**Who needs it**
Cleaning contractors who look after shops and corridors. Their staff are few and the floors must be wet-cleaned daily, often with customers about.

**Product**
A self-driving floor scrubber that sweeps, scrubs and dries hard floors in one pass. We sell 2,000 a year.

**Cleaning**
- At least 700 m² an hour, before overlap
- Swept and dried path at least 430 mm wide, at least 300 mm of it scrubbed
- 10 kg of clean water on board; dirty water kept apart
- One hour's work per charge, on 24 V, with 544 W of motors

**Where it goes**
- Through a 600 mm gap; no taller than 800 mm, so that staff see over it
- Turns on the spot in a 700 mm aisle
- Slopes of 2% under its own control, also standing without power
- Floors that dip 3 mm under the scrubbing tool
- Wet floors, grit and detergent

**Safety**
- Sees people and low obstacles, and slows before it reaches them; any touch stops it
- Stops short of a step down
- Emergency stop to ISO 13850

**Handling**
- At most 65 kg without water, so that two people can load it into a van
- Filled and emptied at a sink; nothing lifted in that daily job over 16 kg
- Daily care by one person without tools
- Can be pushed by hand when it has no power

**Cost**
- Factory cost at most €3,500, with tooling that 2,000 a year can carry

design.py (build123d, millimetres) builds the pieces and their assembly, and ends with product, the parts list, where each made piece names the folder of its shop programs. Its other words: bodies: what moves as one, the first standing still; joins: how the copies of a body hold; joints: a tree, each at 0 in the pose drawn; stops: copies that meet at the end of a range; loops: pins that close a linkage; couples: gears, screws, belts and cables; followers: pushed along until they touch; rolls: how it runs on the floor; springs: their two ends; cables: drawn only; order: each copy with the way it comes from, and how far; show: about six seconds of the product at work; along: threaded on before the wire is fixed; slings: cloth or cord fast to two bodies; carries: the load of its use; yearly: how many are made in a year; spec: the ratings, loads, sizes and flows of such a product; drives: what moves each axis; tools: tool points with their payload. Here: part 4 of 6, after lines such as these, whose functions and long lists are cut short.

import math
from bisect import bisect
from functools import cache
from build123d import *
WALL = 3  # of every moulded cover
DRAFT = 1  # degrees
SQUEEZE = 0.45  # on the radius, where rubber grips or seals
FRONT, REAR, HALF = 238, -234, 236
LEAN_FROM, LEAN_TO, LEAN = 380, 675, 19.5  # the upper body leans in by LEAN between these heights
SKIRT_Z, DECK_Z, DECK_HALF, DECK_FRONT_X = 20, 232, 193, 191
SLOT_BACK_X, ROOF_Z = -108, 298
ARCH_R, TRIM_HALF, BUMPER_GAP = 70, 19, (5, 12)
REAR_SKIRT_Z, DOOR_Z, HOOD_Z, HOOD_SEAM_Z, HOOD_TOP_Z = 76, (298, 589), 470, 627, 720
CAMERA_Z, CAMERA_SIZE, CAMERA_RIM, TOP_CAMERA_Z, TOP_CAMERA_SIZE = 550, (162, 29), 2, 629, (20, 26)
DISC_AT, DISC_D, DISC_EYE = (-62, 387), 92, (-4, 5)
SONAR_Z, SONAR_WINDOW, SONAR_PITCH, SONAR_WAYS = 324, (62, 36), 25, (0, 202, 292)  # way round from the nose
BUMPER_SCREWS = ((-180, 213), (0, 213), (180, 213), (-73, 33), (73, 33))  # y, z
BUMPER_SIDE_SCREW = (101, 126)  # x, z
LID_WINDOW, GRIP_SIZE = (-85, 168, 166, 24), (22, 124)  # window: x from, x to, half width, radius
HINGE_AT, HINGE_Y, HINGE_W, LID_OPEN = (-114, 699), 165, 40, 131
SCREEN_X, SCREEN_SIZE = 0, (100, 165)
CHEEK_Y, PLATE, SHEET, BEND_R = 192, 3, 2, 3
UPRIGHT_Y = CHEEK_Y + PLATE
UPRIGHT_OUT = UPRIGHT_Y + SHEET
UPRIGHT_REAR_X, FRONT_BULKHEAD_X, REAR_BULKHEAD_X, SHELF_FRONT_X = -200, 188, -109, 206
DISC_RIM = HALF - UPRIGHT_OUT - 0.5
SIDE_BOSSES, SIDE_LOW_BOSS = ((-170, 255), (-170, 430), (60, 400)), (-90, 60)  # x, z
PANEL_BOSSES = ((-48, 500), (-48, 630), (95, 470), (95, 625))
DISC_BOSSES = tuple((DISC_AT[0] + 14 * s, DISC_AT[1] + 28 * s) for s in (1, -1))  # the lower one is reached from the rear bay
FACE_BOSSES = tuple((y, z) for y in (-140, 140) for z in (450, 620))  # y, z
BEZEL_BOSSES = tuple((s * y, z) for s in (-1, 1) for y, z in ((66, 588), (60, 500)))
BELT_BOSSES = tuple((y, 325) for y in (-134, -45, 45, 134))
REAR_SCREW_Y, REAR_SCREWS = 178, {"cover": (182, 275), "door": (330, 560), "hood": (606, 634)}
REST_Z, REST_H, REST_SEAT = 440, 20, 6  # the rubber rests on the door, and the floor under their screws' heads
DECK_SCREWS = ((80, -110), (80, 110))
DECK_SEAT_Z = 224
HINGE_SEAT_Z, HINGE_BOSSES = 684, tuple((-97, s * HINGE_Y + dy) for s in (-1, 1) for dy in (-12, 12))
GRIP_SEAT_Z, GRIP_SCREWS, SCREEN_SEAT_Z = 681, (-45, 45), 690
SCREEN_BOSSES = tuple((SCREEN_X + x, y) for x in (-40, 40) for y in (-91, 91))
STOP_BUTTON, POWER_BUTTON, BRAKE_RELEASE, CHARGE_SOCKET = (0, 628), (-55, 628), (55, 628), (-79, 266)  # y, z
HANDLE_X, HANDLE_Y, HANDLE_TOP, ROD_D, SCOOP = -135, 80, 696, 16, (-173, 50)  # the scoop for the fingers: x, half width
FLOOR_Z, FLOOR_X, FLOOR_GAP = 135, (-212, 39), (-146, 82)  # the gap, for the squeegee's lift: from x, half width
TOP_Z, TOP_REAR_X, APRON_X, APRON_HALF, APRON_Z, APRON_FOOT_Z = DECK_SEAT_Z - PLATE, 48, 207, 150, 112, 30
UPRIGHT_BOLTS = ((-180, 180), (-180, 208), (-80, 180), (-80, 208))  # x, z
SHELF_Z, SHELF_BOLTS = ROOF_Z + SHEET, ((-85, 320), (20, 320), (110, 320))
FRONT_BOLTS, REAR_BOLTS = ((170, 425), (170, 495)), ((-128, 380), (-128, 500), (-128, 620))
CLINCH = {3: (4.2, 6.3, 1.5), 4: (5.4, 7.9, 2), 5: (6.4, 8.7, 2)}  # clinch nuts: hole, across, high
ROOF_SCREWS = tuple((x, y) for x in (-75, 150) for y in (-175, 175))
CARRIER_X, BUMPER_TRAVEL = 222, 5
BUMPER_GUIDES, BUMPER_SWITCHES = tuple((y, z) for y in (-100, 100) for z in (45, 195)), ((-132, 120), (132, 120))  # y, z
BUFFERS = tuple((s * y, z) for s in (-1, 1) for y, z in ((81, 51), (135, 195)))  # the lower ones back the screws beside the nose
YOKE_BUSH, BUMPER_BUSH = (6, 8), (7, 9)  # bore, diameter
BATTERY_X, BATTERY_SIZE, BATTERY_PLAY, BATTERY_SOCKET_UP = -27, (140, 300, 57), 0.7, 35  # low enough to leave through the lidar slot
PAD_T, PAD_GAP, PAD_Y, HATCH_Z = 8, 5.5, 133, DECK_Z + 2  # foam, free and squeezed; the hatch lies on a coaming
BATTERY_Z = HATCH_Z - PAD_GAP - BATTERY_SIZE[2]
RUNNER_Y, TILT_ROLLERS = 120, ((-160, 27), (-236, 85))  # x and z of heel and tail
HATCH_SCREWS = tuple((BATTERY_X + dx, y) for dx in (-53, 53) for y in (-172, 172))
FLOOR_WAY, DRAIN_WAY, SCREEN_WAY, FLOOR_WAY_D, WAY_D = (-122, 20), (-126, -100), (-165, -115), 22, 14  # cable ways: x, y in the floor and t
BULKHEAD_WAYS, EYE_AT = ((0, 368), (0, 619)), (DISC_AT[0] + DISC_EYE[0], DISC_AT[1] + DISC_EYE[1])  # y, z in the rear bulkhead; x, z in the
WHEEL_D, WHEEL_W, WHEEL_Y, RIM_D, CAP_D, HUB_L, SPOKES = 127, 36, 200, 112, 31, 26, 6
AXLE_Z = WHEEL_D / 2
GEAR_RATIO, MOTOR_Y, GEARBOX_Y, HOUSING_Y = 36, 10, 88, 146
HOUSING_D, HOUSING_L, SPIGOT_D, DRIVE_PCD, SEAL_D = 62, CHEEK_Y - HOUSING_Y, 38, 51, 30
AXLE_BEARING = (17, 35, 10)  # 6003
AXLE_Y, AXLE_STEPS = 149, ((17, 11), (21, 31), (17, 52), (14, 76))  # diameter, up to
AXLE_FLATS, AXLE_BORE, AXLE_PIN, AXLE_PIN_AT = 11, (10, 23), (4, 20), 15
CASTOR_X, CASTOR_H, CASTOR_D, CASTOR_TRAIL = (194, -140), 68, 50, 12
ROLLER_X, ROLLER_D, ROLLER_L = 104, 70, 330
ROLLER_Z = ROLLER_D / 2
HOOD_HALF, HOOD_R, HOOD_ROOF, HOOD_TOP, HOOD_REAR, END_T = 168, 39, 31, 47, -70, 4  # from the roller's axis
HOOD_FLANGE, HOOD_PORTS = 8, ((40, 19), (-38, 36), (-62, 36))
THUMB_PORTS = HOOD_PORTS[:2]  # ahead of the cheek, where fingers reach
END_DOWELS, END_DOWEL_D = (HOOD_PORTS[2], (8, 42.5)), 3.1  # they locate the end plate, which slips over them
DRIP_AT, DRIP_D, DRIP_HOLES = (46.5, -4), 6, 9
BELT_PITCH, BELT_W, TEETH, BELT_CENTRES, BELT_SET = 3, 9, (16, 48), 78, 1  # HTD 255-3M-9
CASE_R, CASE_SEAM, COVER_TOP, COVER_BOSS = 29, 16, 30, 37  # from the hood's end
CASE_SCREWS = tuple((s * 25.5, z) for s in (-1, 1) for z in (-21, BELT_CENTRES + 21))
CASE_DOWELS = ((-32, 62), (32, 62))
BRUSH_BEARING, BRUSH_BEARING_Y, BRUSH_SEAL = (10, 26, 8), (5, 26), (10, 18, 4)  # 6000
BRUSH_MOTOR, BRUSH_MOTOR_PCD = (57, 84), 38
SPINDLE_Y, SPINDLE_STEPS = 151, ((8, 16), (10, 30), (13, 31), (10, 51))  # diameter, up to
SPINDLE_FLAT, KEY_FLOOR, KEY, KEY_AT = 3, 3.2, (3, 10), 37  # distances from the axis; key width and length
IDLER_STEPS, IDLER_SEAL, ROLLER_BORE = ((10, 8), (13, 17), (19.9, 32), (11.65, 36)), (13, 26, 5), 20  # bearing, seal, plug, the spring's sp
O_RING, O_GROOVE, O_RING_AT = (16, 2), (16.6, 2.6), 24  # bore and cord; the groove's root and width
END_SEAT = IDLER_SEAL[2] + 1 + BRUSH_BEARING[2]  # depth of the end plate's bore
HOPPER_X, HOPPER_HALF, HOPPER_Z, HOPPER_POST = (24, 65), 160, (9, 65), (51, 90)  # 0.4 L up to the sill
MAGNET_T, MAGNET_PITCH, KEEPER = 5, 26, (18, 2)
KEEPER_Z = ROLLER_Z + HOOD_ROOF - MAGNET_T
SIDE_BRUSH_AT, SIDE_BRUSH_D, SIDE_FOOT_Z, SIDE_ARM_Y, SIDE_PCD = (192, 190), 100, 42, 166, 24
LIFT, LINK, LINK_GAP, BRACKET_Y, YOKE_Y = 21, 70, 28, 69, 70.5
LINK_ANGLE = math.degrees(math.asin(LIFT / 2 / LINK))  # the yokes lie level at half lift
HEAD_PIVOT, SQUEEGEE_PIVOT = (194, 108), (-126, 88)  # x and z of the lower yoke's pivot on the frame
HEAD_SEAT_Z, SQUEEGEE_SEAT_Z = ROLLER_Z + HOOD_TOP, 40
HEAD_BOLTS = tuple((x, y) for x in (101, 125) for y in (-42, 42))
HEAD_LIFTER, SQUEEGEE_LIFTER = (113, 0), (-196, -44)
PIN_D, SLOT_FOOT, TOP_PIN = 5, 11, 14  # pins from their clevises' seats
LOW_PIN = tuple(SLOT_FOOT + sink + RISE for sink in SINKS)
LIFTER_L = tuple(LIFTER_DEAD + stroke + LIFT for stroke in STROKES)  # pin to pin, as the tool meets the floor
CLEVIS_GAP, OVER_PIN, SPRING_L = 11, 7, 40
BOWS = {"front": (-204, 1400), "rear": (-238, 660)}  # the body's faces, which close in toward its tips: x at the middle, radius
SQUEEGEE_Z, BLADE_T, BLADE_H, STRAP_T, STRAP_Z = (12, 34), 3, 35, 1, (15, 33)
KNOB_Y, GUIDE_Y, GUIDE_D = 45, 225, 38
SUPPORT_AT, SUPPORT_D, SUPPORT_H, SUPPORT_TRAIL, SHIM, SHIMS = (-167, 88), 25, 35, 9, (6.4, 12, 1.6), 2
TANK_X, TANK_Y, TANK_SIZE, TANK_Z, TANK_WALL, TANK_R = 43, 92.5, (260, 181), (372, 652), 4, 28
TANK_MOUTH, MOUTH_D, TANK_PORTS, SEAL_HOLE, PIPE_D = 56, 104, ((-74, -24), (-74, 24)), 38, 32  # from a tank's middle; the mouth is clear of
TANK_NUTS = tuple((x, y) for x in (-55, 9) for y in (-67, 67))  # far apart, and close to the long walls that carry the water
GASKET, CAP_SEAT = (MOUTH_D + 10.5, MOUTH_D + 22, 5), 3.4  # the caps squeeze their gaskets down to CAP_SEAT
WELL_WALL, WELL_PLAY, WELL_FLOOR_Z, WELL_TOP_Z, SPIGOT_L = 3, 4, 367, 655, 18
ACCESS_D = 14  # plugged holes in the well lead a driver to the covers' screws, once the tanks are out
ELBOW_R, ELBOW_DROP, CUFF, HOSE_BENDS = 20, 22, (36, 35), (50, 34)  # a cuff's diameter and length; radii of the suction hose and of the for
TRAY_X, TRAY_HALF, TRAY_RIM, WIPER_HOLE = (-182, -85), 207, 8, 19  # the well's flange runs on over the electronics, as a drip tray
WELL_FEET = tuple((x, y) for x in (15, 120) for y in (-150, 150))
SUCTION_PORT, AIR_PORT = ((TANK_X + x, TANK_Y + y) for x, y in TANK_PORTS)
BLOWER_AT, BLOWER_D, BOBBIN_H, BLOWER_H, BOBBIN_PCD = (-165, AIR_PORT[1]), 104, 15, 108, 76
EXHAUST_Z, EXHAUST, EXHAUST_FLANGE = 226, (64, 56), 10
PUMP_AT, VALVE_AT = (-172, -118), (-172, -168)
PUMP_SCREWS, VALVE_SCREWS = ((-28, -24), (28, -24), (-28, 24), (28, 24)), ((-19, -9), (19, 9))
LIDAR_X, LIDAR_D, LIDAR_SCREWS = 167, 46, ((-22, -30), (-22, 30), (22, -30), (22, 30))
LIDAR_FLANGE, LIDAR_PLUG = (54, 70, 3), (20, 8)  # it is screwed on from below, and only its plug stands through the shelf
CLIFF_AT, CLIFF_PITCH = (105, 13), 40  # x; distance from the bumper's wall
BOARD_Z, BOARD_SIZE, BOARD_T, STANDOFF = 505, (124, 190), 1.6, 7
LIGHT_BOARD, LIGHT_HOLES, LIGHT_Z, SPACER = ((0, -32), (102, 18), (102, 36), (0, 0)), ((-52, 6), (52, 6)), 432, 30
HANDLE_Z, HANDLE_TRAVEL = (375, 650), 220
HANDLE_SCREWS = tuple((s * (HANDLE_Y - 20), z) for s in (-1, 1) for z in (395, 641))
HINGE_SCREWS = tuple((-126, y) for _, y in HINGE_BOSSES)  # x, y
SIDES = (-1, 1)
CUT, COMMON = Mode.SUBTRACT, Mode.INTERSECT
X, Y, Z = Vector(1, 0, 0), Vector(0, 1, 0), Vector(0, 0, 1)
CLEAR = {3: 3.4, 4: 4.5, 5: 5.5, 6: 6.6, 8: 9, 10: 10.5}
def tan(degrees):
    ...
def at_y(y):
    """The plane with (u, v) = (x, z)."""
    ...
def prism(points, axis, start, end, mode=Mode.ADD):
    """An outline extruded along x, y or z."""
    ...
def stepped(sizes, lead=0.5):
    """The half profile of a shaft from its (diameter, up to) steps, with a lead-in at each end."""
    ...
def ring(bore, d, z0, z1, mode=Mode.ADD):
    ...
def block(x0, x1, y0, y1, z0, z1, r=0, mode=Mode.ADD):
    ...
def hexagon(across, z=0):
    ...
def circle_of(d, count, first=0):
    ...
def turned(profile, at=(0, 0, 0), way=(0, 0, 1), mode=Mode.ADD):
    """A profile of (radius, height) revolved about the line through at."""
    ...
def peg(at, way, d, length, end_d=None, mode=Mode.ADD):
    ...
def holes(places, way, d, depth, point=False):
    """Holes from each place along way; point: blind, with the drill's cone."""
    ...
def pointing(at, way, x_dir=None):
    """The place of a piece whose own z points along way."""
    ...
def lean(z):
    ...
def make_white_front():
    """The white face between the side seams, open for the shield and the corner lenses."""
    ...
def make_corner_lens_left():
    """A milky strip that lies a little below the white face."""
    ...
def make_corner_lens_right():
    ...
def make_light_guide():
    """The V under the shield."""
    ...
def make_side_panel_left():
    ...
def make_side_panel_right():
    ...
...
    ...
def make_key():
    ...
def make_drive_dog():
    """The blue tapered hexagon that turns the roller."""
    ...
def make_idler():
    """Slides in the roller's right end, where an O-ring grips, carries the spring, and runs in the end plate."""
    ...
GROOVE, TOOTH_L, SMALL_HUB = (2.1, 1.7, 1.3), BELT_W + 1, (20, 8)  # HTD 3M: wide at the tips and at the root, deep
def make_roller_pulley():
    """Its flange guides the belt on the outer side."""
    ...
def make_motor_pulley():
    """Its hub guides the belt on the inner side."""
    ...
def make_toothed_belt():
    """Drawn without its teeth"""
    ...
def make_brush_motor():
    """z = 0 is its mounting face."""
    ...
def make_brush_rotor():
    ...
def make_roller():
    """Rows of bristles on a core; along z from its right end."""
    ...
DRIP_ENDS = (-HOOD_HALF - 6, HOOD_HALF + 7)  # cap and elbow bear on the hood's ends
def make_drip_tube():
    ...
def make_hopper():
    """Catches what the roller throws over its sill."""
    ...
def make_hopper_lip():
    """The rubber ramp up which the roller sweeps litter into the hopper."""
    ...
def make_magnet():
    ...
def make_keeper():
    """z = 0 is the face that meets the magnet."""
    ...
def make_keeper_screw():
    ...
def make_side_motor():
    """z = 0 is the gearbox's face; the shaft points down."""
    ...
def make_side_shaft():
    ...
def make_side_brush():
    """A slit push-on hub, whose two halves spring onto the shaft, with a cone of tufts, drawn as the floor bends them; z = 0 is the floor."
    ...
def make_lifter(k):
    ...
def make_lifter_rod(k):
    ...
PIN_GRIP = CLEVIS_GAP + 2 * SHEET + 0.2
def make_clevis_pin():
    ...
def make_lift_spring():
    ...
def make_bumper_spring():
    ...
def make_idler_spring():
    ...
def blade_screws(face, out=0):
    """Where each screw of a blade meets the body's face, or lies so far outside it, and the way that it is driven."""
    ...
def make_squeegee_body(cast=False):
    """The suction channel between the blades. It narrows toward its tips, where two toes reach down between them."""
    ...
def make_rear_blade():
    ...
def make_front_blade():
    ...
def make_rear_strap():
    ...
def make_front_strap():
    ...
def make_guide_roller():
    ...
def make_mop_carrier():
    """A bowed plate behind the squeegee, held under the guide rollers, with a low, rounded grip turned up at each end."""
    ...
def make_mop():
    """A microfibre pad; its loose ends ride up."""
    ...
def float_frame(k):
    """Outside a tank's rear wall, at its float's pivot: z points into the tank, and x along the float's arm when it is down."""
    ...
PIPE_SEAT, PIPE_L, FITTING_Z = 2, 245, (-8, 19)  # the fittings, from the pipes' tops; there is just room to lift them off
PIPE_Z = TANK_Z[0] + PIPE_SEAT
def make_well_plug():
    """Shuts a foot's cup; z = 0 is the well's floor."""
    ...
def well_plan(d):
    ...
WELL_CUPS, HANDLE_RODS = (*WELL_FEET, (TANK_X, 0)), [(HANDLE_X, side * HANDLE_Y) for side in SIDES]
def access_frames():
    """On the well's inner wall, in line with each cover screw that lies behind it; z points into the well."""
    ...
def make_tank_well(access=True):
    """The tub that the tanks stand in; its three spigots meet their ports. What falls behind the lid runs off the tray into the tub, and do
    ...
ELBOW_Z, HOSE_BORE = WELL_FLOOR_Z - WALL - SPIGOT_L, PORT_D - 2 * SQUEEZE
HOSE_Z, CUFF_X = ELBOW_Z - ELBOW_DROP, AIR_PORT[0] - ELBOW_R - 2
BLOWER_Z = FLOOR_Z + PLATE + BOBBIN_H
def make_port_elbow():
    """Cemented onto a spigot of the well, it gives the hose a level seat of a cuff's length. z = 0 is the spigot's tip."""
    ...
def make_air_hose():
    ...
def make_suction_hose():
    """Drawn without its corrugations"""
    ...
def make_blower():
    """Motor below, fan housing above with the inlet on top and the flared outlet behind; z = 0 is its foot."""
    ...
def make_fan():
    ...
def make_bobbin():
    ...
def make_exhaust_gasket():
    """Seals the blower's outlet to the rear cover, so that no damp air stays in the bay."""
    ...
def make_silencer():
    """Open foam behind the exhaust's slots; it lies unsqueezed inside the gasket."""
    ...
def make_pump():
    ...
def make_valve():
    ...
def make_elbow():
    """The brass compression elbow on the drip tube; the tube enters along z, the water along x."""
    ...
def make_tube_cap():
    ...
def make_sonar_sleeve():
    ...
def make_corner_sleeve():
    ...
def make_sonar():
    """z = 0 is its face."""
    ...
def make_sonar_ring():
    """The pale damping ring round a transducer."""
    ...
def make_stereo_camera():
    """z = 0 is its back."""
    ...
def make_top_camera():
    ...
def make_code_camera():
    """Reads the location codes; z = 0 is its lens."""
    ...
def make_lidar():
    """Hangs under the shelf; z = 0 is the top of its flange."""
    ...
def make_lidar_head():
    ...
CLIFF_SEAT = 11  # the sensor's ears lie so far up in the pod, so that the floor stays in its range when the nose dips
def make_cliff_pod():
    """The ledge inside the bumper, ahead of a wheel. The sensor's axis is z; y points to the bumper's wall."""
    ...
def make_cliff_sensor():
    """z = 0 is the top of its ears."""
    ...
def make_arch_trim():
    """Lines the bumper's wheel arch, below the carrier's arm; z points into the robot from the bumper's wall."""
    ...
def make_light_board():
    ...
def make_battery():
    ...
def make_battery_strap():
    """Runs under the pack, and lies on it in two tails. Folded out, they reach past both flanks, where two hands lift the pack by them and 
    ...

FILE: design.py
def make_screen():
    """z = 0 is the top of its ears."""
    l, w = SCREEN_SIZE
    with BuildPart() as screen:
        block(-l / 2, l / 2, -w / 2, w / 2, -2, crown_z(SCREEN_X + l / 2) - SCREEN_SEAT_Z + 0.5, 4)
        for x, y in SCREEN_BOSSES:
            block(x - SCREEN_X - 5, x - SCREEN_X + 5, *sorted((y + math.copysign(5, y), 0)), -2, 0, 2)
        through_z([(x - SCREEN_X, y) for x, y in SCREEN_BOSSES], CLEAR[3])
    return screen.part


def make_panel_part(neck, head, proud, depth):
    """A button or socket that goes through a cover from outside and has its own nut; z = 0 is the cover's face."""
    with BuildPart() as part:
        turned([(0, -depth), (neck / 2 - 0.5, -depth), (neck / 2 - 0.5, -10), (neck / 2, -10), (neck / 2, 0), (neck / 2 + 3, 0), (neck / 2 + 3, 2), (head * 0.3, 2), (head * 0.3, proud / 2), (head / 2, proud / 2), (head / 2, proud, proud / 4), (0, proud)])
    return part.part


def make_level_sensor():
    with BuildPart() as sensor:
        block(-13, 13, -7, 7, 0, 6, 2)
    return sensor.part


def make_bumper_switch():
    """z = 0 is the apron's rear face."""
    with BuildPart() as switch:
        block(-14, 14, -8, 8, -22, 0, 2)
        ring(0, 12, 0, 7.5)
        turned([(0, -17), (4.1, -17), (4.1, -2), (3.05, -2), (3.05, 9), (0, 9)], mode=CUT)
    return switch.part


def make_switch_plunger():
    with BuildPart() as plunger:
        top = CARRIER_X - SHEET - APRON_X + PLATE
        turned([(0, -8), (4, -8), (4, -2), (3, -2), (3, top, 2), (0, top)])
    return plunger.part


def make_hinge_base():
    """About the hinge's axis, y."""
    w, low = HINGE_W / 2, WELL_TOP_Z - HINGE_AT[1]
    with BuildPart() as leaf:
        block(0, 2, -w, w, low, 0)
        block(-20, 0, -w, w, low, low + 2)
        peg((0, -w, 0), Y, 6, HINGE_W)
        block(-4, 4, -10, 10, -4, 4, mode=CUT)
        peg((0, -w, 0), Y, 3, HINGE_W)
        through_z([(x - HINGE_AT[0], y - HINGE_Y) for x, y in HINGE_SCREWS[2:]], CLEAR[4])
    return leaf.part

def make_hinge_leaf():
    w, seat = HINGE_W / 2, HINGE_SEAT_Z - HINGE_AT[1]
    with BuildPart() as leaf:
        peg((0, -9.9, 0), Y, 6, 19.8)
        block(0, 7, -9.9, 9.9, -2, 0)
        block(5, 7, -w, w, seat - 2, 0)
        block(5, 24, -w, w, seat - 2, seat)
        through_y([(0, 0)], 3)
        through_z([(x - HINGE_AT[0], y - HINGE_Y) for x, y in HINGE_BOSSES[2:]], CLEAR[5])
    return leaf.part


def make_handle_guide():
    """The fixed tubes of the telescopic handle."""
    (z0, z1), back = HANDLE_Z, REAR_BULKHEAD_X - PLATE
    with BuildPart() as guide:
        for side in SIDES:
            peg((HANDLE_X, side * HANDLE_Y, z0), Z, 20, z1 - z0)
        for z in sorted({z for _, z in HANDLE_SCREWS}):
            block(back - 3, back, -HANDLE_Y - 8, HANDLE_Y + 8, z - 8, z + 8)
            for side in SIDES:
                block(HANDLE_X, back, side * HANDLE_Y - 8, side * HANDLE_Y + 8, z - 8, z + 8)
        for side in SIDES:
            turned([(0, z0 + 3), (9, z0 + 3), (9, z0 + 23 + HANDLE_TRAVEL), (8.05, z0 + 23 + HANDLE_TRAVEL), (8.05, z1), (0, z1)], (HANDLE_X, side * HANDLE_Y, 0), mode=CUT)
        through_x(HANDLE_SCREWS, CLEAR[4])
    return guide.part


ROD_TOP = HANDLE_TOP - 10


def make_handle():
    """One of the handle's two rods."""
    z0, r = HANDLE_Z[0] + 3, ROD_D / 2
    with BuildPart() as handle:
        turned([(0, z0), (8.95, z0), (8.95, z0 + 20), (r, z0 + 20), (r, ROD_TOP - 1), (r - 1, ROD_TOP), (0, ROD_TOP)])
        holes([(0, 0, ROD_TOP)], -Z, 5, 12)
    return handle.part


def make_handle_grip():
    """Goes on once the rods stand through the drip tray."""
    with BuildPart() as grip:
        block(HANDLE_X - 13, HANDLE_X + 13, -HANDLE_Y - 13, HANDLE_Y + 13, HANDLE_TOP - 18, HANDLE_TOP, 6)
        fillet(grip.faces().sort_by(Axis.Z)[-1].edges(), 4)
        holes([(*at, ROD_TOP) for at in HANDLE_RODS], -Z, ROD_D + 0.1, 8)
        holes([(*at, HANDLE_TOP) for at in HANDLE_RODS], -Z, 10, 4)
        through_z(HANDLE_RODS, CLEAR[5])
    return grip.part


def make_back_rest():
    """z = 0 is its base."""
    with BuildPart() as rest:
        turned([(2.25, 0), (10, 0), (8.5, REST_H, 2), (4.2, REST_H), (4.2, REST_SEAT), (2.25, REST_SEAT)])
    return rest.part


def make_castor_stem():
    """z = 0 is the floor."""
    h = CASTOR_H
    with BuildPart() as stem:
        turned([(0, h - 14), (9, h - 14), (9, h - 11.1), (6, h - 11.1), (6, h - 8), (15, h - 8), (15, h), (5, h), (5, h + 15), (0, h + 15)])
    return stem.part


def make_castor_fork():
    h, x, z = CASTOR_H, -CASTOR_TRAIL, CASTOR_D / 2
    with BuildPart() as bracket:
        prism([(16, h - 8.05), (-20, h - 8.05), (x - 8, z - 6, 6), (x + 7, z - 6, 6)], "y", -14, 14)
        block(-40, 40, -11.5, 11.5, 0, h - 11.05, mode=CUT)
        through_z([(0, 0)], 12.1)
        peg((x, -15, z), Y, 6, 30)
    return bracket.part


def make_castor_wheel():
    r = CASTOR_D / 2
    with BuildPart() as wheel:
        turned([(3.03, -11.4), (7, -11.4), (7, -8), (r - 7, -8), (r - 7, -10), (r, -10, 4), (r, 10, 4), (r - 7, 10), (r - 7, 8), (7, 8), (7, 11.4), (3.03, 11.4)], way=Y)
    return wheel.part


def make_support_stem():
    """z = 0 is the underside of the castor's wheel."""
    h = SUPPORT_H
    with BuildPart() as stem:
        turned([(0, h - 8), (5, h - 8), (5, h - 6.1), (3.5, h - 6.1), (3.5, h - 4), (9, h - 4), (9, h), (3, h), (3, h + 15), (0, h + 15)])
    return stem.part


def make_support_fork():
    h, x, z = SUPPORT_H, -SUPPORT_TRAIL, SUPPORT_D / 2
    with BuildPart() as bracket:
        prism([(9, h - 4.05), (-12, h - 4.05), (x - 5, z - 4, 4), (x + 5, z - 4, 4)], "y", -8, 8)
        block(-30, 30, -6.5, 6.5, 0, h - 6.05, mode=CUT)
        through_z([(0, 0)], 7.1)
        peg((x, -9, z), Y, 4, 18)
    return bracket.part


def make_support_wheel():
    r = SUPPORT_D / 2
    with BuildPart() as wheel:
        turned([(2.03, -6.4), (4, -6.4), (4, -5.5), (r, -5.5, 2), (r, 5.5, 2), (4, 5.5), (4, 6.4), (2.03, 6.4)], way=Y)
    return wheel.part


# ================================================================ standard parts
HEADS = {"ISO7380": {3: (5.7, 1.65), 4: (7.6, 2.2), 5: (9.5, 2.75), 6: (10.5, 3.3)}, "ISO4762": {4: (7, 4)}, "ISO7045": {3: (5.6, 2.4), 4: (8, 3.1)}, "TAPPING": {2.9: (5.5, 2.41), 4.8: (9.1, 4)}}


@cache
def screw(standard, d, length):
    across, high = HEADS[standard][d]
    tip = (0.1 * d, 0.8 * d) if standard == "TAPPING" else (0.38 * d, 0.12 * d)
    crown = [(across / 2, 0.9 * high), (0.45 * across, high)] if standard == "ISO4762" else [(across / 2, 0.2 * high), (0.42 * across, 0.65 * high), (0.24 * across, high)]
    with BuildPart() as part:
        turned([(0, -length), (tip[0], -length), (d / 2, tip[1] - length), (d / 2, 0), (across / 2, 0), *crown, (0, high)])
        if standard in ("ISO7380", "ISO4762"):
            extrude(hexagon(0.6 * d, high), -0.55 * high, mode=CUT)
        else:
            for w, l in ((0.08 * d, 0.45 * d), (0.45 * d, 0.08 * d)):
                block(-w, w, -l, l, high / 2, high, mode=CUT)
    return part.part


def make_shoulder_screw(length):
    """Low head, 6 mm on M5; z = 0 is the end of the shoulder."""
    with BuildPart() as part:
        turned([(0, -9.5), (2, -9.5), (2.5, -9), (2.5, 0), (2.99, 0), (2.99, length), (5, length), (5, length + 3.5), (0, length + 3.5)])
        extrude(hexagon(3, length + 3.5), -2.5, mode=CUT)
    return part.part


def make_set_screw(d, length):
    with BuildPart() as part:
        turned([(0, -length), (0.38 * d, -length), (d / 2, 0.12 * d - length), (d / 2, 0), (0, 0)])
        extrude(hexagon(d / 2), -0.4 * length, mode=CUT)
    return part.part


def make_knob(d, length, across, high):
    """A knurled hand screw; z = 0 is its shoulder."""
    with BuildPart() as knob:
        turned([(0, -length), (d / 2 - 0.5, -length), (d / 2, 0.5 - length), (d / 2, 0), (d, 0), (d, high * 0.55), (across / 2, high * 0.55), (across / 2, high, 1), (0, high)])
        holes([(*p, high * 0.55) for p in circle_of(across * 1.1, 10)], Z, across / 5, high)
    return knob.part


def make_ring(bore, d, width):
    with BuildPart() as part:
        ring(bore, d, 0, width)
    return part.part


def make_races(bore, d, width):
    """The inner and the outer ring of a ball bearing."""
    split = bore + 0.32 * (d - bore)
    return make_ring(bore, split, width), make_ring(split + 0.1, d, width)


def make_bush(bore, d):
    """z = 0 is the outer face of its flange."""
    with BuildPart() as bush:
        turned([(bore / 2 + 0.02, 0), (d / 2 + 2, 0), (d / 2 + 2, 1), (d / 2, 1), (d / 2, 4), (bore / 2 + 0.02, 4)])
    return bush.part


def make_o_ring(bore, cord):
    with BuildPart() as part:
        Torus((bore + cord) / 2, cord / 2)
    return part.part


def make_nut(d, across, high):
    with BuildPart() as nut:
        extrude(hexagon(across), high)
        through_z([(0, 0)], d)
    return nut.part


def make_lock_nut(d, across, high, over):
    with BuildPart() as nut:
        extrude(hexagon(across), high)
        peg((0, 0, high), Z, 0.94 * across, over - high, 0.8 * across)
        through_z([(0, 0)], d)
    return nut.part


def make_buffer():
    with BuildPart() as buffer:
        peg((0, 0, 0), -Z, 20, CARRIER_X - SHEET - APRON_X - BUMPER_TRAVEL, 16.8)
    return buffer.part


def make_rivet_nut():
    """Closed end; z = 0 is the tank's face. The bulge that setting raises behind the wall is left off"""
    with BuildPart() as nut:
        turned([(0, -14), (3.5, -14), (3.5, 0), (5, 0), (5, 1), (2.5, 1), (2.5, -12), (0, -12)])
    return nut.part


def make_clinch_nut(d):
    """z = 0 is the sheet's face."""
    hole, across, high = CLINCH[d]
    with BuildPart() as nut:
        turned([(d / 2, -0.9), (hole / 2, -0.9), (hole / 2, 0), (across / 2, 0), (across / 2, high), (d / 2, high)])
    return nut.part


def make_grommet(hole, sheet, blind=False):
    """z = 0 is the sheet's near face."""
    r = hole / 2
    middle = [(0, 1.5), (0, 0), (r - 1.5, 0)] if blind else [(r - 1.5, 1.5)]
    with BuildPart() as grommet:
        turned([(r - 1.5, -sheet - 1.5), (r - 0.3, -sheet - 1.5), (r + 0.6, -sheet), (r, -sheet), (r, 0), (r + 2, 0), (r + 2, 1.5, 1), *middle])
    return grommet.part


def make_hose_clamp():
    r = CUFF[0] / 2 - SQUEEZE
    with BuildPart() as clamp:
        ring(2 * r, 2 * r + 1.6, -4.5, 4.5)
        block(r + 0.3, r + 9, -8, 8, -5.5, 5.5, 1)
        extrude(at_y(8) * Pos(r + 5, 0) * hexagon(7), 4, dir=Y)
    return clamp.part


def make_clip():
    with BuildPart() as clip:
        ring(4, 9, 0, 0.7)
        prism([(0, -1.7), (5, -2.2), (5, 2.2), (0, 1.7)], "z", 0, 1, CUT)
    return clip.part


def make_dowel(d, length):
    with BuildPart() as dowel:
        turned(stepped(((d, length),), 0.3))
    return dowel.part


# ================================================================ places
def driven(points, way):
    """Places of screws whose heads bear at the points and that are driven along way."""
    return [pointing(p, -Vector(way)) for p in points]


def across(points, y, inward=True):
    """Places of screws along y, right side first; their heads bear y from the middle."""
    return [place for side in SIDES for place in driven([(x, side * y, z) for x, z in points], (-side if inward else side) * Y)]


def along_x(points, x, way):
    return driven([(x, y, z) for y, z in points], way * X)


def upright(points, z, way=-1):
    return driven([(x, y, z) for x, y in points], way * Z)


def on_axle(y):
    return [pointing((0, side * y, AXLE_Z), side * Y, X) for side in SIDES]


def on_roller(y, above=0, way=1):
    return pointing((ROLLER_X, y, ROLLER_Z + above), way * Y, X)


def on_head(points):
    return [(ROLLER_X + x, ROLLER_Z + z) for x, z in points]


def on_bulkhead(y, z, out=0):
    return pointing((REAR_BULKHEAD_X - PLATE - out, y, z), -X, -Y)


def on_hood(at, d=0):
    """On the hood's leaning back, or d inside it."""
    tilt = math.atan2(lean(LEAN_TO) + 3.5 - lean(HOOD_Z), HOOD_TOP_Z - HOOD_Z)
    face = Vector(REAR + lean(HOOD_Z) - 0.5 + (at[1] - HOOD_Z) * math.tan(tilt), *at)
    out = Vector(-math.cos(tilt), 0, math.sin(tilt))
    return pointing(face - out * d, -out if d else out, Y)


def on_well(y, z):
    """On the outside of the well's rear wall."""
    return pointing((well_plan(WELL_WALL)[0][0] + (WELL_TOP_Z - z) * tan(DRAFT), y, z), (-1, 0, -tan(DRAFT)), Y)


FLOOR_TOP = FLOOR_Z + PLATE
YOKES = pivots(HEAD_PIVOT) + pivots(SQUEEGEE_PIVOT)
YOKE_ENDS = pivots(HEAD_PIVOT, True) + pivots(SQUEEGEE_PIVOT, True)
LOW_SEATS = [(*HEAD_LIFTER, HEAD_SEAT_Z + PLATE), (*SQUEEGEE_LIFTER, SQUEEGEE_SEAT_Z + PLATE)]
LOW_PINS = [(x, y, z + pin) for (x, y, z), pin in zip(LOW_SEATS, LOW_PIN)]
TOP_PINS = [(x, y, z + length) for (x, y, z), length in zip(LOW_PINS, LIFTER_L)]
SIDE_BRUSHES = [(SIDE_BRUSH_AT[0], side * SIDE_BRUSH_AT[1]) for side in SIDES]
GUIDE_ROLLERS = [mid_bow(side * GUIDE_Y) for side in SIDES]
SUPPORTS = [(SUPPORT_AT[0], side * SUPPORT_AT[1], SQUEEGEE_SEAT_Z - SHIMS * SHIM[2] - SUPPORT_H) for side in SIDES]
TILT_PLACES = across(TILT_ROLLERS, RUNNER_Y + PLATE)
BLADE_SCREWS = [screw_at for face in BOWS for screw_at in blade_screws(face, BLADE_T + STRAP_T)]
RESTS = [(side * REAR_SCREW_Y, REST_Z) for side in SIDES]
TANK_PLACES = [Pos(TANK_X, side * TANK_Y, TANK_Z[0]) for side in SIDES]
TANK_BOLTS = [(TANK_X + x, side * TANK_Y + y) for side in SIDES for x, y in TANK_NUTS]
FLOATS = [Plane(place * float_frame(k).location) for k, place in enumerate(TANK_PLACES)]
CAPS = [(TANK_X + TANK_MOUTH, side * TANK_Y, TANK_Z[1] + CAP_SEAT) for side in SIDES]
PIPE_TOP = PIPE_Z + PIPE_L
GRIP_X = LID_WINDOW[1] - GRIP_SIZE[0] / 2 - 1
SONARS = [frame.offset(-7 if k % 2 else -4) for k, frame in enumerate(sonar_frames())] + [frame.offset(-4) for frame in tail_frames()]
PODS = [Plane((f := bumper_side_frame(side, CLIFF_AT[0], SKIRT_Z, WALL + CLIFF_AT[1])).origin, f.x_dir, Z).location for side in SIDES]
DISC = pointing((DISC_AT[0], -UPRIGHT_OUT, DISC_AT[1]), -Y, X)
IDLER_Y = -HOOD_HALF - END_SEAT
IDLER_SPRING_Y = IDLER_Y + IDLER_STEPS[2][1]
HANDS = tuple(zip((1, 2), SIDES, ("right", "left")))
CLINCHED = [  # sheet, thread, places of the nuts
    ("Floor plate-1", 4, upright(shifted(PUMP_SCREWS, PUMP_AT) + shifted(VALVE_SCREWS, VALVE_AT), FLOOR_Z, 1)),
    ("Top plate-1", 4, upright(DECK_SCREWS, TOP_Z, 1)),
    ("Battery cradle-1", 4, upright(HATCH_SCREWS, DECK_SEAT_Z - SHEET, 1)),
    ("Bumper carrier-1", 4, along_x(BUMPER_SCREWS, CARRIER_X - SHEET, 1) + [bumper_side_frame(side, *BUMPER_SIDE_SCREW, WALL + SHEET).reverse().location for side in SIDES]),
    ("Shelf-1", 3, upright(shifted(LIDAR_SCREWS, (LIDAR_X, 0)), SHELF_Z + SHEET) + [place * Rot(180, 0, 0) for place in nose_screws(0)]),
    ("Shelf-1", 4, upright(WELL_FEET, SHELF_Z, 1) + upright(ROOF_SCREWS, SHELF_Z + SHEET)),
    ("Shelf-1", 5, across(SHELF_BOLTS, UPRIGHT_Y - SHEET, False)),
    ("Front bulkhead-1", 5, across(FRONT_BOLTS, UPRIGHT_Y - SHEET, False)),
    ("Rear bulkhead-1", 4, along_x(BULKHEAD_SCREWS, REAR_BULKHEAD_X, -1) + upright(HINGE_SCREWS, WELL_TOP_Z - WALL - PLATE, 1)),
    ("Rear bulkhead-1", 5, across(REAR_BOLTS, UPRIGHT_Y - PLATE, False)),
    *(row for k, side, hand in HANDS for row in (
        (f"Cheek-{k}", 5, driven([(x, side * CHEEK_Y, z) for x, z in UPRIGHT_BOLTS], side * Y)),
        (f"Side brush arm-{k}", 5, upright(side_arm_bolts()[2 * k - 2:2 * k], TOP_Z - PLATE, 1)),
        (f"{hand.title()} upright-1", 4, along_x([(side * REAR_SCREW_Y, z) for z in FLANGE_NUTS], UPRIGHT_REAR_X + SHEET, -1)))),
]


def clinched(d):
    return [place for _, size, places in CLINCHED if size == d for place in places]


if __name__ == "__main__":
    button, cap, pan, tapping = (lambda d, length, standard=standard: screw(standard, d, length) for standard in HEADS)
    cheek, yoke, bush, shoulder = make_cheek(), make_yoke(), make_bush(*YOKE_BUSH), make_shoulder_screw(5)
    lock_nut = make_lock_nut(5, 8, 4.7, 6.2)
    axle_inner, axle_outer = make_races(*AXLE_BEARING)
    brush_inner, brush_outer = make_races(*BRUSH_BEARING)
    axle_seats = [place for pair in zip(on_axle(AXLE_Y + 1), on_axle(AXLE_Y + AXLE_STEPS[1][1])) for place in pair]
    brush_seats = [*(on_roller(HOOD_HALF + y) for y in BRUSH_BEARING_Y), on_roller(BRUSH_BEARING[2] - HOOD_HALF - END_SEAT, way=-1)]
    lifters = [Pos(at) * Rot(0, 0, turn) for at, turn in zip(TOP_PINS, (0, 180))]
    pins = [pointing(Vector(at) + Y * (CLEVIS_GAP / 2 + SHEET), Y, X) for at in LOW_PINS + TOP_PINS]
    castors = [Pos(x, 0, 0) for x in CASTOR_X]
    head_end, motor_face = Pos(ROLLER_X, HOOD_HALF, ROLLER_Z), on_roller(HOOD_HALF, BELT_CENTRES)
    pulley_y = SPINDLE_Y + SPINDLE_STEPS[2][1]
    hub_y = pulley_y + 0.2 - SMALL_HUB[1]
    drip = Vector(ROLLER_X + DRIP_AT[0], 0, ROLLER_Z + DRIP_AT[1])
    hinges = [Pos(HINGE_AT[0], side * HINGE_Y, HINGE_AT[1]) for side in SIDES]
    side_feet = [Pos(*at, SIDE_FOOT_Z + PLATE) for at in SIDE_BRUSHES]
    switches = [pointing((APRON_X - PLATE, y, z), X, Z) for y, z in BUMPER_SWITCHES]
    trims = [Plane((f := bumper_side_frame(side, 0, AXLE_Z, WALL)).origin, f.x_dir * side * math.cos(math.radians(TRIM_HALF)) + Z * math.sin(math.radians(TRIM_HALF)), -f.z_dir).location for side in SIDES]
    posts = [(HOPPER_POST[0], side * HOPPER_POST[1]) for side in SIDES]
    keepers, idler_end, supports = upright(posts, KEEPER_Z), on_roller(IDLER_Y), [Pos(at) for at in SUPPORTS]
    exhaust = pointing((REAR + WALL, BLOWER_AT[1], EXHAUST_Z), X, Y)
    many = lambda places, piece: [place * piece for place in places]

    assembly = Compound(children=[
        # base frame
        make_floor_plate(),  # Floor plate-1
        *many([Pos(0, -UPRIGHT_Y, 0), Pos(0, CHEEK_Y, 0)], cheek),  # Cheek
        make_top_plate(),  # Top plate-1
        make_front_hanger(),  # Front hanger-1
        make_rear_hanger(),  # Rear hanger-1
        make_lift_bridge(),  # Lift bridge-1
        *many([Pos(0, -RUNNER_Y - PLATE, 0), Pos(0, RUNNER_Y, 0)], make_runner()),  # Runner
        *many([place * Pos(0, 0, 0.1) for place in TILT_PLACES], make_guide_roller()),  # Tilt roller
        *many(TILT_PLACES, shoulder),  # Tilt pivot
        *many(across(TILT_ROLLERS, RUNNER_Y, False), lock_nut),  # Tilt pivot nut
        *many([Pos(x, y, z + TOP_PIN) * Rot(180, 0, 0) for x, y, z in TOP_PINS], make_top_clevis()),  # Top clevis
        *many(castors, make_castor_stem()),  # Castor stem
        *many(castors, make_castor_fork()),  # Castor fork
        *many([place * Pos(-CASTOR_TRAIL, 0, CASTOR_D / 2) for place in castors], make_castor_wheel()),  # Castor wheel
        *many([place * Pos(0, 0, CASTOR_H + PLATE) for place in castors], make_lock_nut(10, 16, 8.4, 11.4)),  # Castor nut
        # wheel drives, right then left
        *many(on_axle(MOTOR_Y), make_wheel_motor()),  # Wheel motor
        *many(on_axle(MOTOR_Y + 6.2), make_wheel_rotor()),  # Wheel motor rotor
        *many(on_axle(GEARBOX_Y), make_gearbox()),  # Gearbox
        *many(on_axle(HOUSING_Y), make_gearbox_output()),  # Gearbox output
        *many(on_axle(HOUSING_Y), make_axle_housing()),  # Axle housing
        *many([place * Pos(*at, -6) * Rot(180, 0, 0) for place in on_axle(HOUSING_Y) for at in circle_of(DRIVE_PCD, 4)], cap(4, 16)),  # Gearbox screw
        *many(on_axle(AXLE_Y), make_axle()),  # Axle
        *many([place * Pos(-AXLE_PIN[1] / 2, 0, AXLE_PIN_AT) * Rot(0, 90, 0) for place in on_axle(AXLE_Y)], make_dowel(*AXLE_PIN)),  # Axle pin
        *many(axle_seats, axle_inner),  # Axle bearing inner ring
        *many(axle_seats, axle_outer),  # Axle bearing outer ring
        *many(on_axle(CHEEK_Y), make_ring(AXLE_BEARING[0], SEAL_D, 5)),  # Axle seal
        *many(across([(x, AXLE_Z + z) for x, z in circle_of(DRIVE_PCD, 4, 45)], UPRIGHT_Y), button(6, 12)),  # Drive screw
        *many(on_axle(WHEEL_Y), make_wheel_hub()),  # Wheel hub
        *many(on_axle(WHEEL_Y), make_wheel()),  # Wheel
        *many(on_axle(WHEEL_Y), make_tyre()),  # Tyre
        *many(on_axle(WHEEL_Y + HUB_L), make_ring(6.4, 17, 3)),  # Wheel washer
        *many(on_axle(WHEEL_Y + HUB_L + 3), button(6, 16)),  # Wheel screw
        *many(on_axle(WHEEL_Y + HUB_L), make_hub_cap()),  # Hub cap
        # lifts, brush head then squeegee
        *many([Pos(x, 0, z) * Rot(0, -LINK_ANGLE, 180) for x, z in YOKES], yoke),  # Yoke
        *many([place for pair in zip(YOKES, YOKE_ENDS) for place in across(pair, YOKE_Y - 1)], bush),  # Yoke bush
        *many([place for at in YOKES for place in across([at], BRACKET_Y)], shoulder),  # Frame pivot
        *many([place for at in YOKE_ENDS for place in across([at], BRACKET_Y)], shoulder),  # Tool pivot
        *many([place for at in YOKES for place in across([at], BRACKET_Y - PLATE, False)], lock_nut),  # Frame pivot nut
        *many([place for at in YOKE_ENDS for place in across([at], BRACKET_Y - PLATE, False)], lock_nut),  # Tool pivot nut
        Pos(LOW_SEATS[0]) * make_float_clevis(),  # Float clevis-1
        Pos(LOW_SEATS[1]) * make_squeegee_clevis(),  # Squeegee clevis-1
        lifters[0] * make_lifter(0),  # Head actuator-1
        lifters[0] * make_lifter_rod(0),  # Head rod-1
        lifters[1] * make_lifter(1),  # Lift actuator-1
        lifters[1] * make_lifter_rod(1),  # Lift rod-1
        *many([Pos(x, y, z + OVER_PIN) for x, y, z in LOW_PINS], make_lift_spring()),  # Lift spring
        *many(pins, make_clevis_pin()),  # Clevis pin
        *many([place * Pos(0, 0, -PIN_GRIP - 0.72) for place in pins], make_clip()),  # Pin clip
        # brush head
        Pos(ROLLER_X, 0, ROLLER_Z) * make_brush_hood(),  # Brush hood-1
        make_head_bracket(),  # Head bracket-1
        *many(upright(HEAD_BOLTS, HEAD_SEAT_Z + PLATE), button(5, 10)),  # Head screw
        head_end * make_belt_case(),  # Belt case-1
        head_end * make_belt_cover(),  # Belt cover-1
        *many(driven([(x, HOOD_HALF + END_T, z) for x, z in on_head(HOOD_PORTS)], -Y), cap(4, 12)),  # Case screw
        *many(driven([(x, HOOD_HALF + COVER_TOP - 3, z) for x, z in on_head(CASE_SCREWS)], -Y), cap(4, 20)),  # Cover screw
        *many([pointing((x, HOOD_HALF + CASE_SEAM - 6, z), Y) for x, z in on_head(CASE_DOWELS)] + [pointing((x, -HOOD_HALF - END_T, z), Y) for x, z in on_head(END_DOWELS)], make_dowel(3, 12)),  # Dowel
        motor_face * make_brush_motor(),  # Brush motor-1
        motor_face * make_brush_rotor(),  # Brush motor rotor-1
        *many([motor_face * Pos(*at, END_T) for at in circle_of(BRUSH_MOTOR_PCD, 4, 45)], cap(4, 10)),  # Motor screw
        on_roller(hub_y, BELT_CENTRES) * make_motor_pulley(),  # Motor pulley-1
        on_roller(hub_y, BELT_CENTRES) * Pos(9.5, 0, SMALL_HUB[1] / 2) * Rot(0, 90, 0) * make_set_screw(4, 6),  # Pulley set screw-1
        on_roller(pulley_y) * make_roller_pulley(),  # Roller pulley-1
        Pos(ROLLER_X, pulley_y + 0.7, ROLLER_Z) * make_toothed_belt(),  # Toothed belt-1
        on_roller(SPINDLE_Y) * make_spindle(),  # Spindle-1
        on_roller(SPINDLE_Y + KEY_AT) * make_key(),  # Key-1
        *many(brush_seats, brush_inner),  # Roller bearing inner ring
        *many(brush_seats, brush_outer),  # Roller bearing outer ring
        on_roller(HOOD_HALF) * make_ring(*BRUSH_SEAL),  # Spindle seal-1
        on_roller(SPINDLE_Y) * make_drive_dog(),  # Drive dog-1
        on_roller(SPINDLE_Y - 0.2, way=-1) * make_ring(4.3, 9, 0.8),  # Dog washer-1
        on_roller(SPINDLE_Y - 1, way=-1) * cap(4, 10),  # Dog screw-1
        on_roller(-ROLLER_L / 2) * make_roller(),  # Roller brush-1
        idler_end * make_idler(),  # Idler-1
        idler_end * Pos(0, 0, O_RING_AT) * make_o_ring(*O_RING),  # Idler ring-1
        on_roller(IDLER_SPRING_Y) * make_idler_spring(),  # Idler spring-1
        on_roller(-HOOD_HALF, way=-1) * make_ring(*IDLER_SEAL),  # Idler seal-1
        Pos(ROLLER_X, -HOOD_HALF, ROLLER_Z) * make_end_plate(),  # End plate-1
        *many(driven([(x, -HOOD_HALF - END_T, z) for x, z in on_head(THUMB_PORTS)], Y), make_knob(4, 12, 16, 9.5)),  # Thumb screw
        Pos(drip) * make_drip_tube(),  # Drip tube-1
        pointing(drip + Y * (DRIP_ENDS[1] - 7), Y, Z) * make_elbow(),  # Brass elbow-1
        pointing(drip + Y * DRIP_ENDS[0], Y) * make_tube_cap(),  # Tube cap-1
        *many([Pos(*at, ROLLER_Z + HOOD_ROOF) for at in posts], make_magnet()),  # Hopper magnet
        *many(upright(magnet_screws(), ROLLER_Z + HOOD_ROOF - MAGNET_T + 2.5, 1), button(3, 6)),  # Magnet screw
        make_hopper(),  # Hopper-1
        make_hopper_lip(),  # Hopper lip-1
        *many(keepers, make_keeper()),  # Keeper
        *many(keepers, make_keeper_screw()),  # Keeper screw
        # side brushes
        *many([Pos(SIDE_BRUSH_AT[0], 0, 0) * Rot(0, 0, turn) for turn in (180, 0)], make_side_brush_arm()),  # Side brush arm
        *many(upright(side_arm_bolts(), DECK_SEAT_Z), button(5, 8)),  # Arm screw
        *many(side_feet, make_side_motor()),  # Side brush motor
        *many(side_feet, make_side_shaft()),  # Side brush shaft
        *many(upright([p for at in SIDE_BRUSHES for p in circle_of(SIDE_PCD, 2) for p in shifted([p], at)], SIDE_FOOT_Z, 1), button(3, 8)),  # Side motor screw
        *many([Pos(*at) for at in SIDE_BRUSHES], make_side_brush()),  # Side brush
        # squeegee and mop
        make_squeegee_carrier(),  # Squeegee carrier-1
        *many(supports, make_support_stem()),  # Support stem
        *many(supports, make_support_fork()),  # Support fork
        *many([place * Pos(-SUPPORT_TRAIL, 0, SUPPORT_D / 2) for place in supports], make_support_wheel()),  # Support wheel
        *many([place * Pos(0, 0, SUPPORT_H + n * SHIM[2]) for place in supports for n in range(SHIMS)], make_ring(*SHIM)),  # Support shim
        *many([Pos(x, y, SQUEEGEE_SEAT_Z + PLATE) for x, y, _ in SUPPORTS], make_lock_nut(6, 10, 5.2, 7)),  # Support nut
        make_squeegee_body(),  # Squeegee body-1
        make_rear_blade(),  # Rear blade-1
        make_front_blade(),  # Front blade-1
        make_rear_strap(),  # Rear strap-1
        make_front_strap(),  # Front strap-1

        *many([pointing(at, -way) for at, way in BLADE_SCREWS], make_knob(4, 12, 16, 9.5)),  # Blade screw
        *many(upright([mid_bow(side * KNOB_Y) for side in SIDES], SQUEEGEE_SEAT_Z + PLATE), make_knob(6, 15, 22, 18)),  # Squeegee knob
        make_mop_carrier(),  # Mop carrier-1
        make_mop(),  # Mop-1
        *many([Pos(*at, SQUEEGEE_SEAT_Z + SHEET + 0.1) for at in GUIDE_ROLLERS], make_guide_roller()),  # Guide roller
        *many(upright(GUIDE_ROLLERS, SQUEEGEE_SEAT_Z + SHEET), shoulder),  # Roller pivot
        # bumper
        make_bumper_carrier(),  # Bumper carrier-1
        *many([pointing((CARRIER_X + 1, y, z), -X) for y, z in BUMPER_GUIDES], make_bush(*BUMPER_BUSH)),  # Bumper bush
        *many(along_x(BUMPER_GUIDES, APRON_X, -1), make_shoulder_screw(CARRIER_X + 1 - APRON_X)),  # Bumper guide
        *many(along_x(BUMPER_GUIDES, APRON_X, -1), make_bumper_spring()),  # Bumper spring
        *many(along_x(BUMPER_GUIDES, APRON_X - PLATE, 1), lock_nut),  # Guide nut
        *many(along_x(BUFFERS, APRON_X, 1), make_buffer()),  # Buffer
        *many(switches, make_bumper_switch()),  # Bumper switch
        *many(switches, make_switch_plunger()),  # Switch plunger
        *many([place * Pos(0, 0, PLATE) for place in switches], make_nut(12, 17, 4)),  # Switch nut
        make_bumper(),  # Bumper-1
        *many([*along_x(BUMPER_SCREWS, CARRIER_X + WALL, -1), *(bumper_side_frame(side, *BUMPER_SIDE_SCREW).location for side in SIDES)], pan(4, 8)),  # Bumper screw
        *many(PODS, make_cliff_pod()),  # Cliff pod
        *many([place * Pos(0, 0, CLIFF_SEAT) for place in PODS] + [nose_frame(side, SHEET + 1.5).location for side in SIDES], make_cliff_sensor()),  # Cliff sensor
        *many(nose_screws(SHEET + 1.5), button(3, 6)),  # Nose sensor screw
        *many([place * Pos(s * CLIFF_PITCH / 2, 0, CLIFF_SEAT - 1.5) * Rot(180, 0, 0) for place in PODS for s in SIDES], tapping(2.9, 9.5)),  # Cliff screw
        *many(trims, make_arch_trim()),  # Arch trim
        # battery, deck and upper frame
        make_battery_cradle(),  # Battery cradle-1
        Pos(BATTERY_X, 0, BATTERY_Z) * make_battery(),  # Battery-1
        Pos(BATTERY_X, 0, BATTERY_Z) * make_battery_strap(),  # Battery strap-1
        *many([Pos(BATTERY_X, side * PAD_Y, HATCH_Z - PAD_T) for side in SIDES], make_battery_pad()),  # Battery pad
        make_battery_hatch(),  # Battery hatch-1
        *many(upright(HATCH_SCREWS, HATCH_Z + SHEET), button(4, 20)),  # Hatch screw
        make_deck(),  # Deck-1
        *many(upright(DECK_SCREWS, DECK_SEAT_Z + WALL), button(4, 8)),  # Deck screw
        make_upright_right(),  # Right upright-1
        make_upright_left(),  # Left upright-1
        *many(across(UPRIGHT_BOLTS, UPRIGHT_OUT), button(5, 8)),  # Upright screw
        make_shelf(),  # Shelf-1
        *many(across(SHELF_BOLTS, UPRIGHT_OUT), button(5, 8)),  # Shelf screw
        *many(clinched(3), make_clinch_nut(3)),  # M3 clinch nut
        *many(clinched(4), make_clinch_nut(4)),  # M4 clinch nut
        *many(clinched(5), make_clinch_nut(5)),  # M5 clinch nut
        Pos(*FLOOR_WAY, FLOOR_TOP) * make_grommet(FLOOR_WAY_D, PLATE),  # Floor grommet-1
        *many([*along_x([(0, SONAR_Z)], SHELF_FRONT_X, -1), across([EYE_AT], UPRIGHT_OUT)[0]], make_grommet(WAY_D, SHEET)),  # Cable grommet
        *many([*(on_bulkhead(*at) for at in BULKHEAD_WAYS), Pos(*DRAIN_WAY, FLOOR_TOP)], make_grommet(WAY_D, PLATE)),  # Bulkhead grommet
        make_slot_roof(),  # Slot roof-1
        *many(upright(ROOF_SCREWS, ROOF_Z, 1), button(4, 6)),  # Roof screw
        Pos(LIDAR_X, 0, SHELF_Z) * make_lidar(),  # Lidar-1
        Pos(LIDAR_X, 0, SHELF_Z) * make_lidar_head(),  # Lidar head-1
        *many(upright(shifted(LIDAR_SCREWS, (LIDAR_X, 0)), SHELF_Z - LIDAR_FLANGE[2], 1), button(3, 8)),  # Lidar screw
        make_front_bulkhead(),  # Front bulkhead-1
        *many(across(FRONT_BOLTS, UPRIGHT_OUT), button(5, 8)),  # Front bulkhead screw
        pointing((FRONT_BULKHEAD_X, 0, CAMERA_Z), X, Y) * make_stereo_camera(),  # Stereo camera-1
        *many(along_x(CAMERA_SCREWS, FRONT_BULKHEAD_X - SHEET, 1), button(4, 8)),  # Camera screw
        pointing((FRONT_BULKHEAD_X, 0, TOP_CAMERA_Z), X, Y) * make_top_camera(),  # Top camera-1
        *many(along_x(TOP_CAMERA_SCREWS + LIGHT_SCREWS, FRONT_BULKHEAD_X - SHEET, 1), button(3, 8)),  # Sensor screw
        *many([pointing((FRONT_BULKHEAD_X, y, z), X) for y, z in LIGHT_SCREWS], make_nut(3, 5.5, SPACER)),  # Light spacer
        pointing((FRONT_BULKHEAD_X + SPACER, 0, LIGHT_Z), X, Y) * make_light_board(),  # Light board-1
        *many(along_x(LIGHT_SCREWS, FRONT_BULKHEAD_X + SPACER + BOARD_T, -1), button(3, 6)),  # Light board screw
        # covers
        make_side_cover_right(),  # Right side cover-1
        make_side_cover_left(),  # Left side cover-1
        *many(across(SIDE_BOSSES, UPRIGHT_Y, False) + across([SIDE_LOW_BOSS], CHEEK_Y, False), tapping(4.8, 13)),  # Side cover screw
        DISC * make_side_disc(),  # Side disc-1
        DISC * Pos(*DISC_EYE, DISC_RIM + 4) * make_code_camera(),  # Code camera-1
        *many(driven([(x, -UPRIGHT_Y, z) for x, z in DISC_BOSSES], -Y), tapping(4.8, 13)),  # Disc screw
        make_belt(),  # Sensor belt-1
        *many(along_x(BELT_BOSSES, SHELF_FRONT_X - SHEET, 1), tapping(4.8, 13)),  # Belt screw
        *many([frame.location for frame in sonar_frames()[::2] + tail_frames()], make_sonar_sleeve()),  # Sonar sleeve
        *many([frame.location for frame in sonar_frames()[1::2]], make_corner_sleeve()),  # Corner sleeve
        *many([frame.location for frame in SONARS], make_sonar()),  # Ultrasonic pair
        *many([frame.location * Pos(s * SONAR_PITCH / 2, 0, 0) for frame in SONARS for s in SIDES], make_sonar_ring()),  # Transducer ring
        make_side_panel_right(),  # Right side panel-1
        make_side_panel_left(),  # Left side panel-1
        *many(across(PANEL_BOSSES, UPRIGHT_Y, False), tapping(4.8, 13)),  # Panel screw
        make_white_front(),  # Front shell-1
        make_corner_lens_right(),  # Right corner lens-1
        make_corner_lens_left(),  # Left corner lens-1
        make_light_guide(),  # Light guide-1
        make_bezel(),  # Camera bezel-1
        *many(along_x(FACE_BOSSES + BEZEL_BOSSES, FRONT_BULKHEAD_X - SHEET, 1), tapping(4.8, 13)),  # Face screw
        make_rear_cover(),  # Rear cover-1
        exhaust * make_silencer(),  # Silencer-1
        exhaust * make_exhaust_gasket(),  # Exhaust gasket-1
        pointing((REAR, *CHARGE_SOCKET), -X) * make_panel_part(20, 22, 6, 24),  # Charge socket-1
        pointing((REAR + WALL, *CHARGE_SOCKET), X) * make_nut(20, 24, 4),  # Socket nut-1
        make_rear_door(),  # Rear door-1
        *many(along_x(RESTS, REAR, 1), make_back_rest()),  # Back rest
        *many(along_x(RESTS, REAR - REST_SEAT, 1), cap(4, 45)),  # Rest screw
        make_hood(),  # Hood-1
        on_hood(STOP_BUTTON) * make_panel_part(22, 40, 22, 42),  # Stop button-1
        on_hood(STOP_BUTTON, WALL + 0.1) * make_nut(22, 27, 4),  # Stop button nut-1
        on_hood(BRAKE_RELEASE) * make_panel_part(22, 22, 10, 42),  # Brake release-1
        on_hood(BRAKE_RELEASE, WALL + 0.1) * make_nut(22, 27, 4),  # Release nut-1
        on_hood(POWER_BUTTON) * make_panel_part(16, 15, 5, 28),  # Power button-1
        on_hood(POWER_BUTTON, WALL + 0.1) * make_nut(16, 19, 4),  # Power button nut-1
        *many(along_x([(side * REAR_SCREW_Y, z) for pair in REAR_SCREWS.values() for z in pair for side in SIDES], UPRIGHT_REAR_X - WALL, 1), button(4, 8)),  # Rear screw
        # water and air
        Pos(*BLOWER_AT, BLOWER_Z) * make_blower(),  # Blower-1
        Pos(*BLOWER_AT, BLOWER_Z) * make_fan(),  # Blower fan-1
        *many([Pos(*at, FLOOR_TOP) for at in bobbin_places()], make_bobbin()),  # Rubber bobbin
        *many(upright(bobbin_places(), FLOOR_Z, 1), button(4, 8)),  # Bobbin screw
        Pos(*PUMP_AT, FLOOR_TOP) * make_pump(),  # Pump-1
        Pos(*VALVE_AT, FLOOR_TOP) * make_valve(),  # Water valve-1
        *many(upright(shifted(PUMP_SCREWS, PUMP_AT) + shifted(VALVE_SCREWS, VALVE_AT), FLOOR_TOP + 3), button(4, 8)),  # Pump screw
        make_air_hose(),  # Air hose-1
        make_suction_hose(),  # Suction hose-1
        *many([Pos(*BLOWER_AT, BLOWER_Z + BLOWER_H + 11) * Rot(0, 0, 90), *(pointing((CUFF_X - CUFF[1] / 2, y, HOSE_Z), way * X, Z) for (_, y), way in ((AIR_PORT, -1), (SUCTION_PORT, 1)))], make_hose_clamp()),  # Hose clamp
        *many([Pos(*at, ELBOW_Z) for at in (AIR_PORT, SUCTION_PORT)], make_port_elbow()),  # Port elbow
        make_tank_well(),  # Tank well-1
        *many(upright(WELL_FEET, SHELF_Z + SHEET + WALL), button(4, 8)),  # Well screw
        *many(upright(WELL_CUPS, WELL_FLOOR_Z), make_well_plug()),  # Well plug
        *many([frame.location for frame in access_frames()], make_grommet(ACCESS_D, WELL_WALL, blind=True)),  # Access plug
        *many(upright(HANDLE_RODS, WELL_TOP_Z), make_grommet(WIPER_HOLE, WALL)),  # Rod wiper
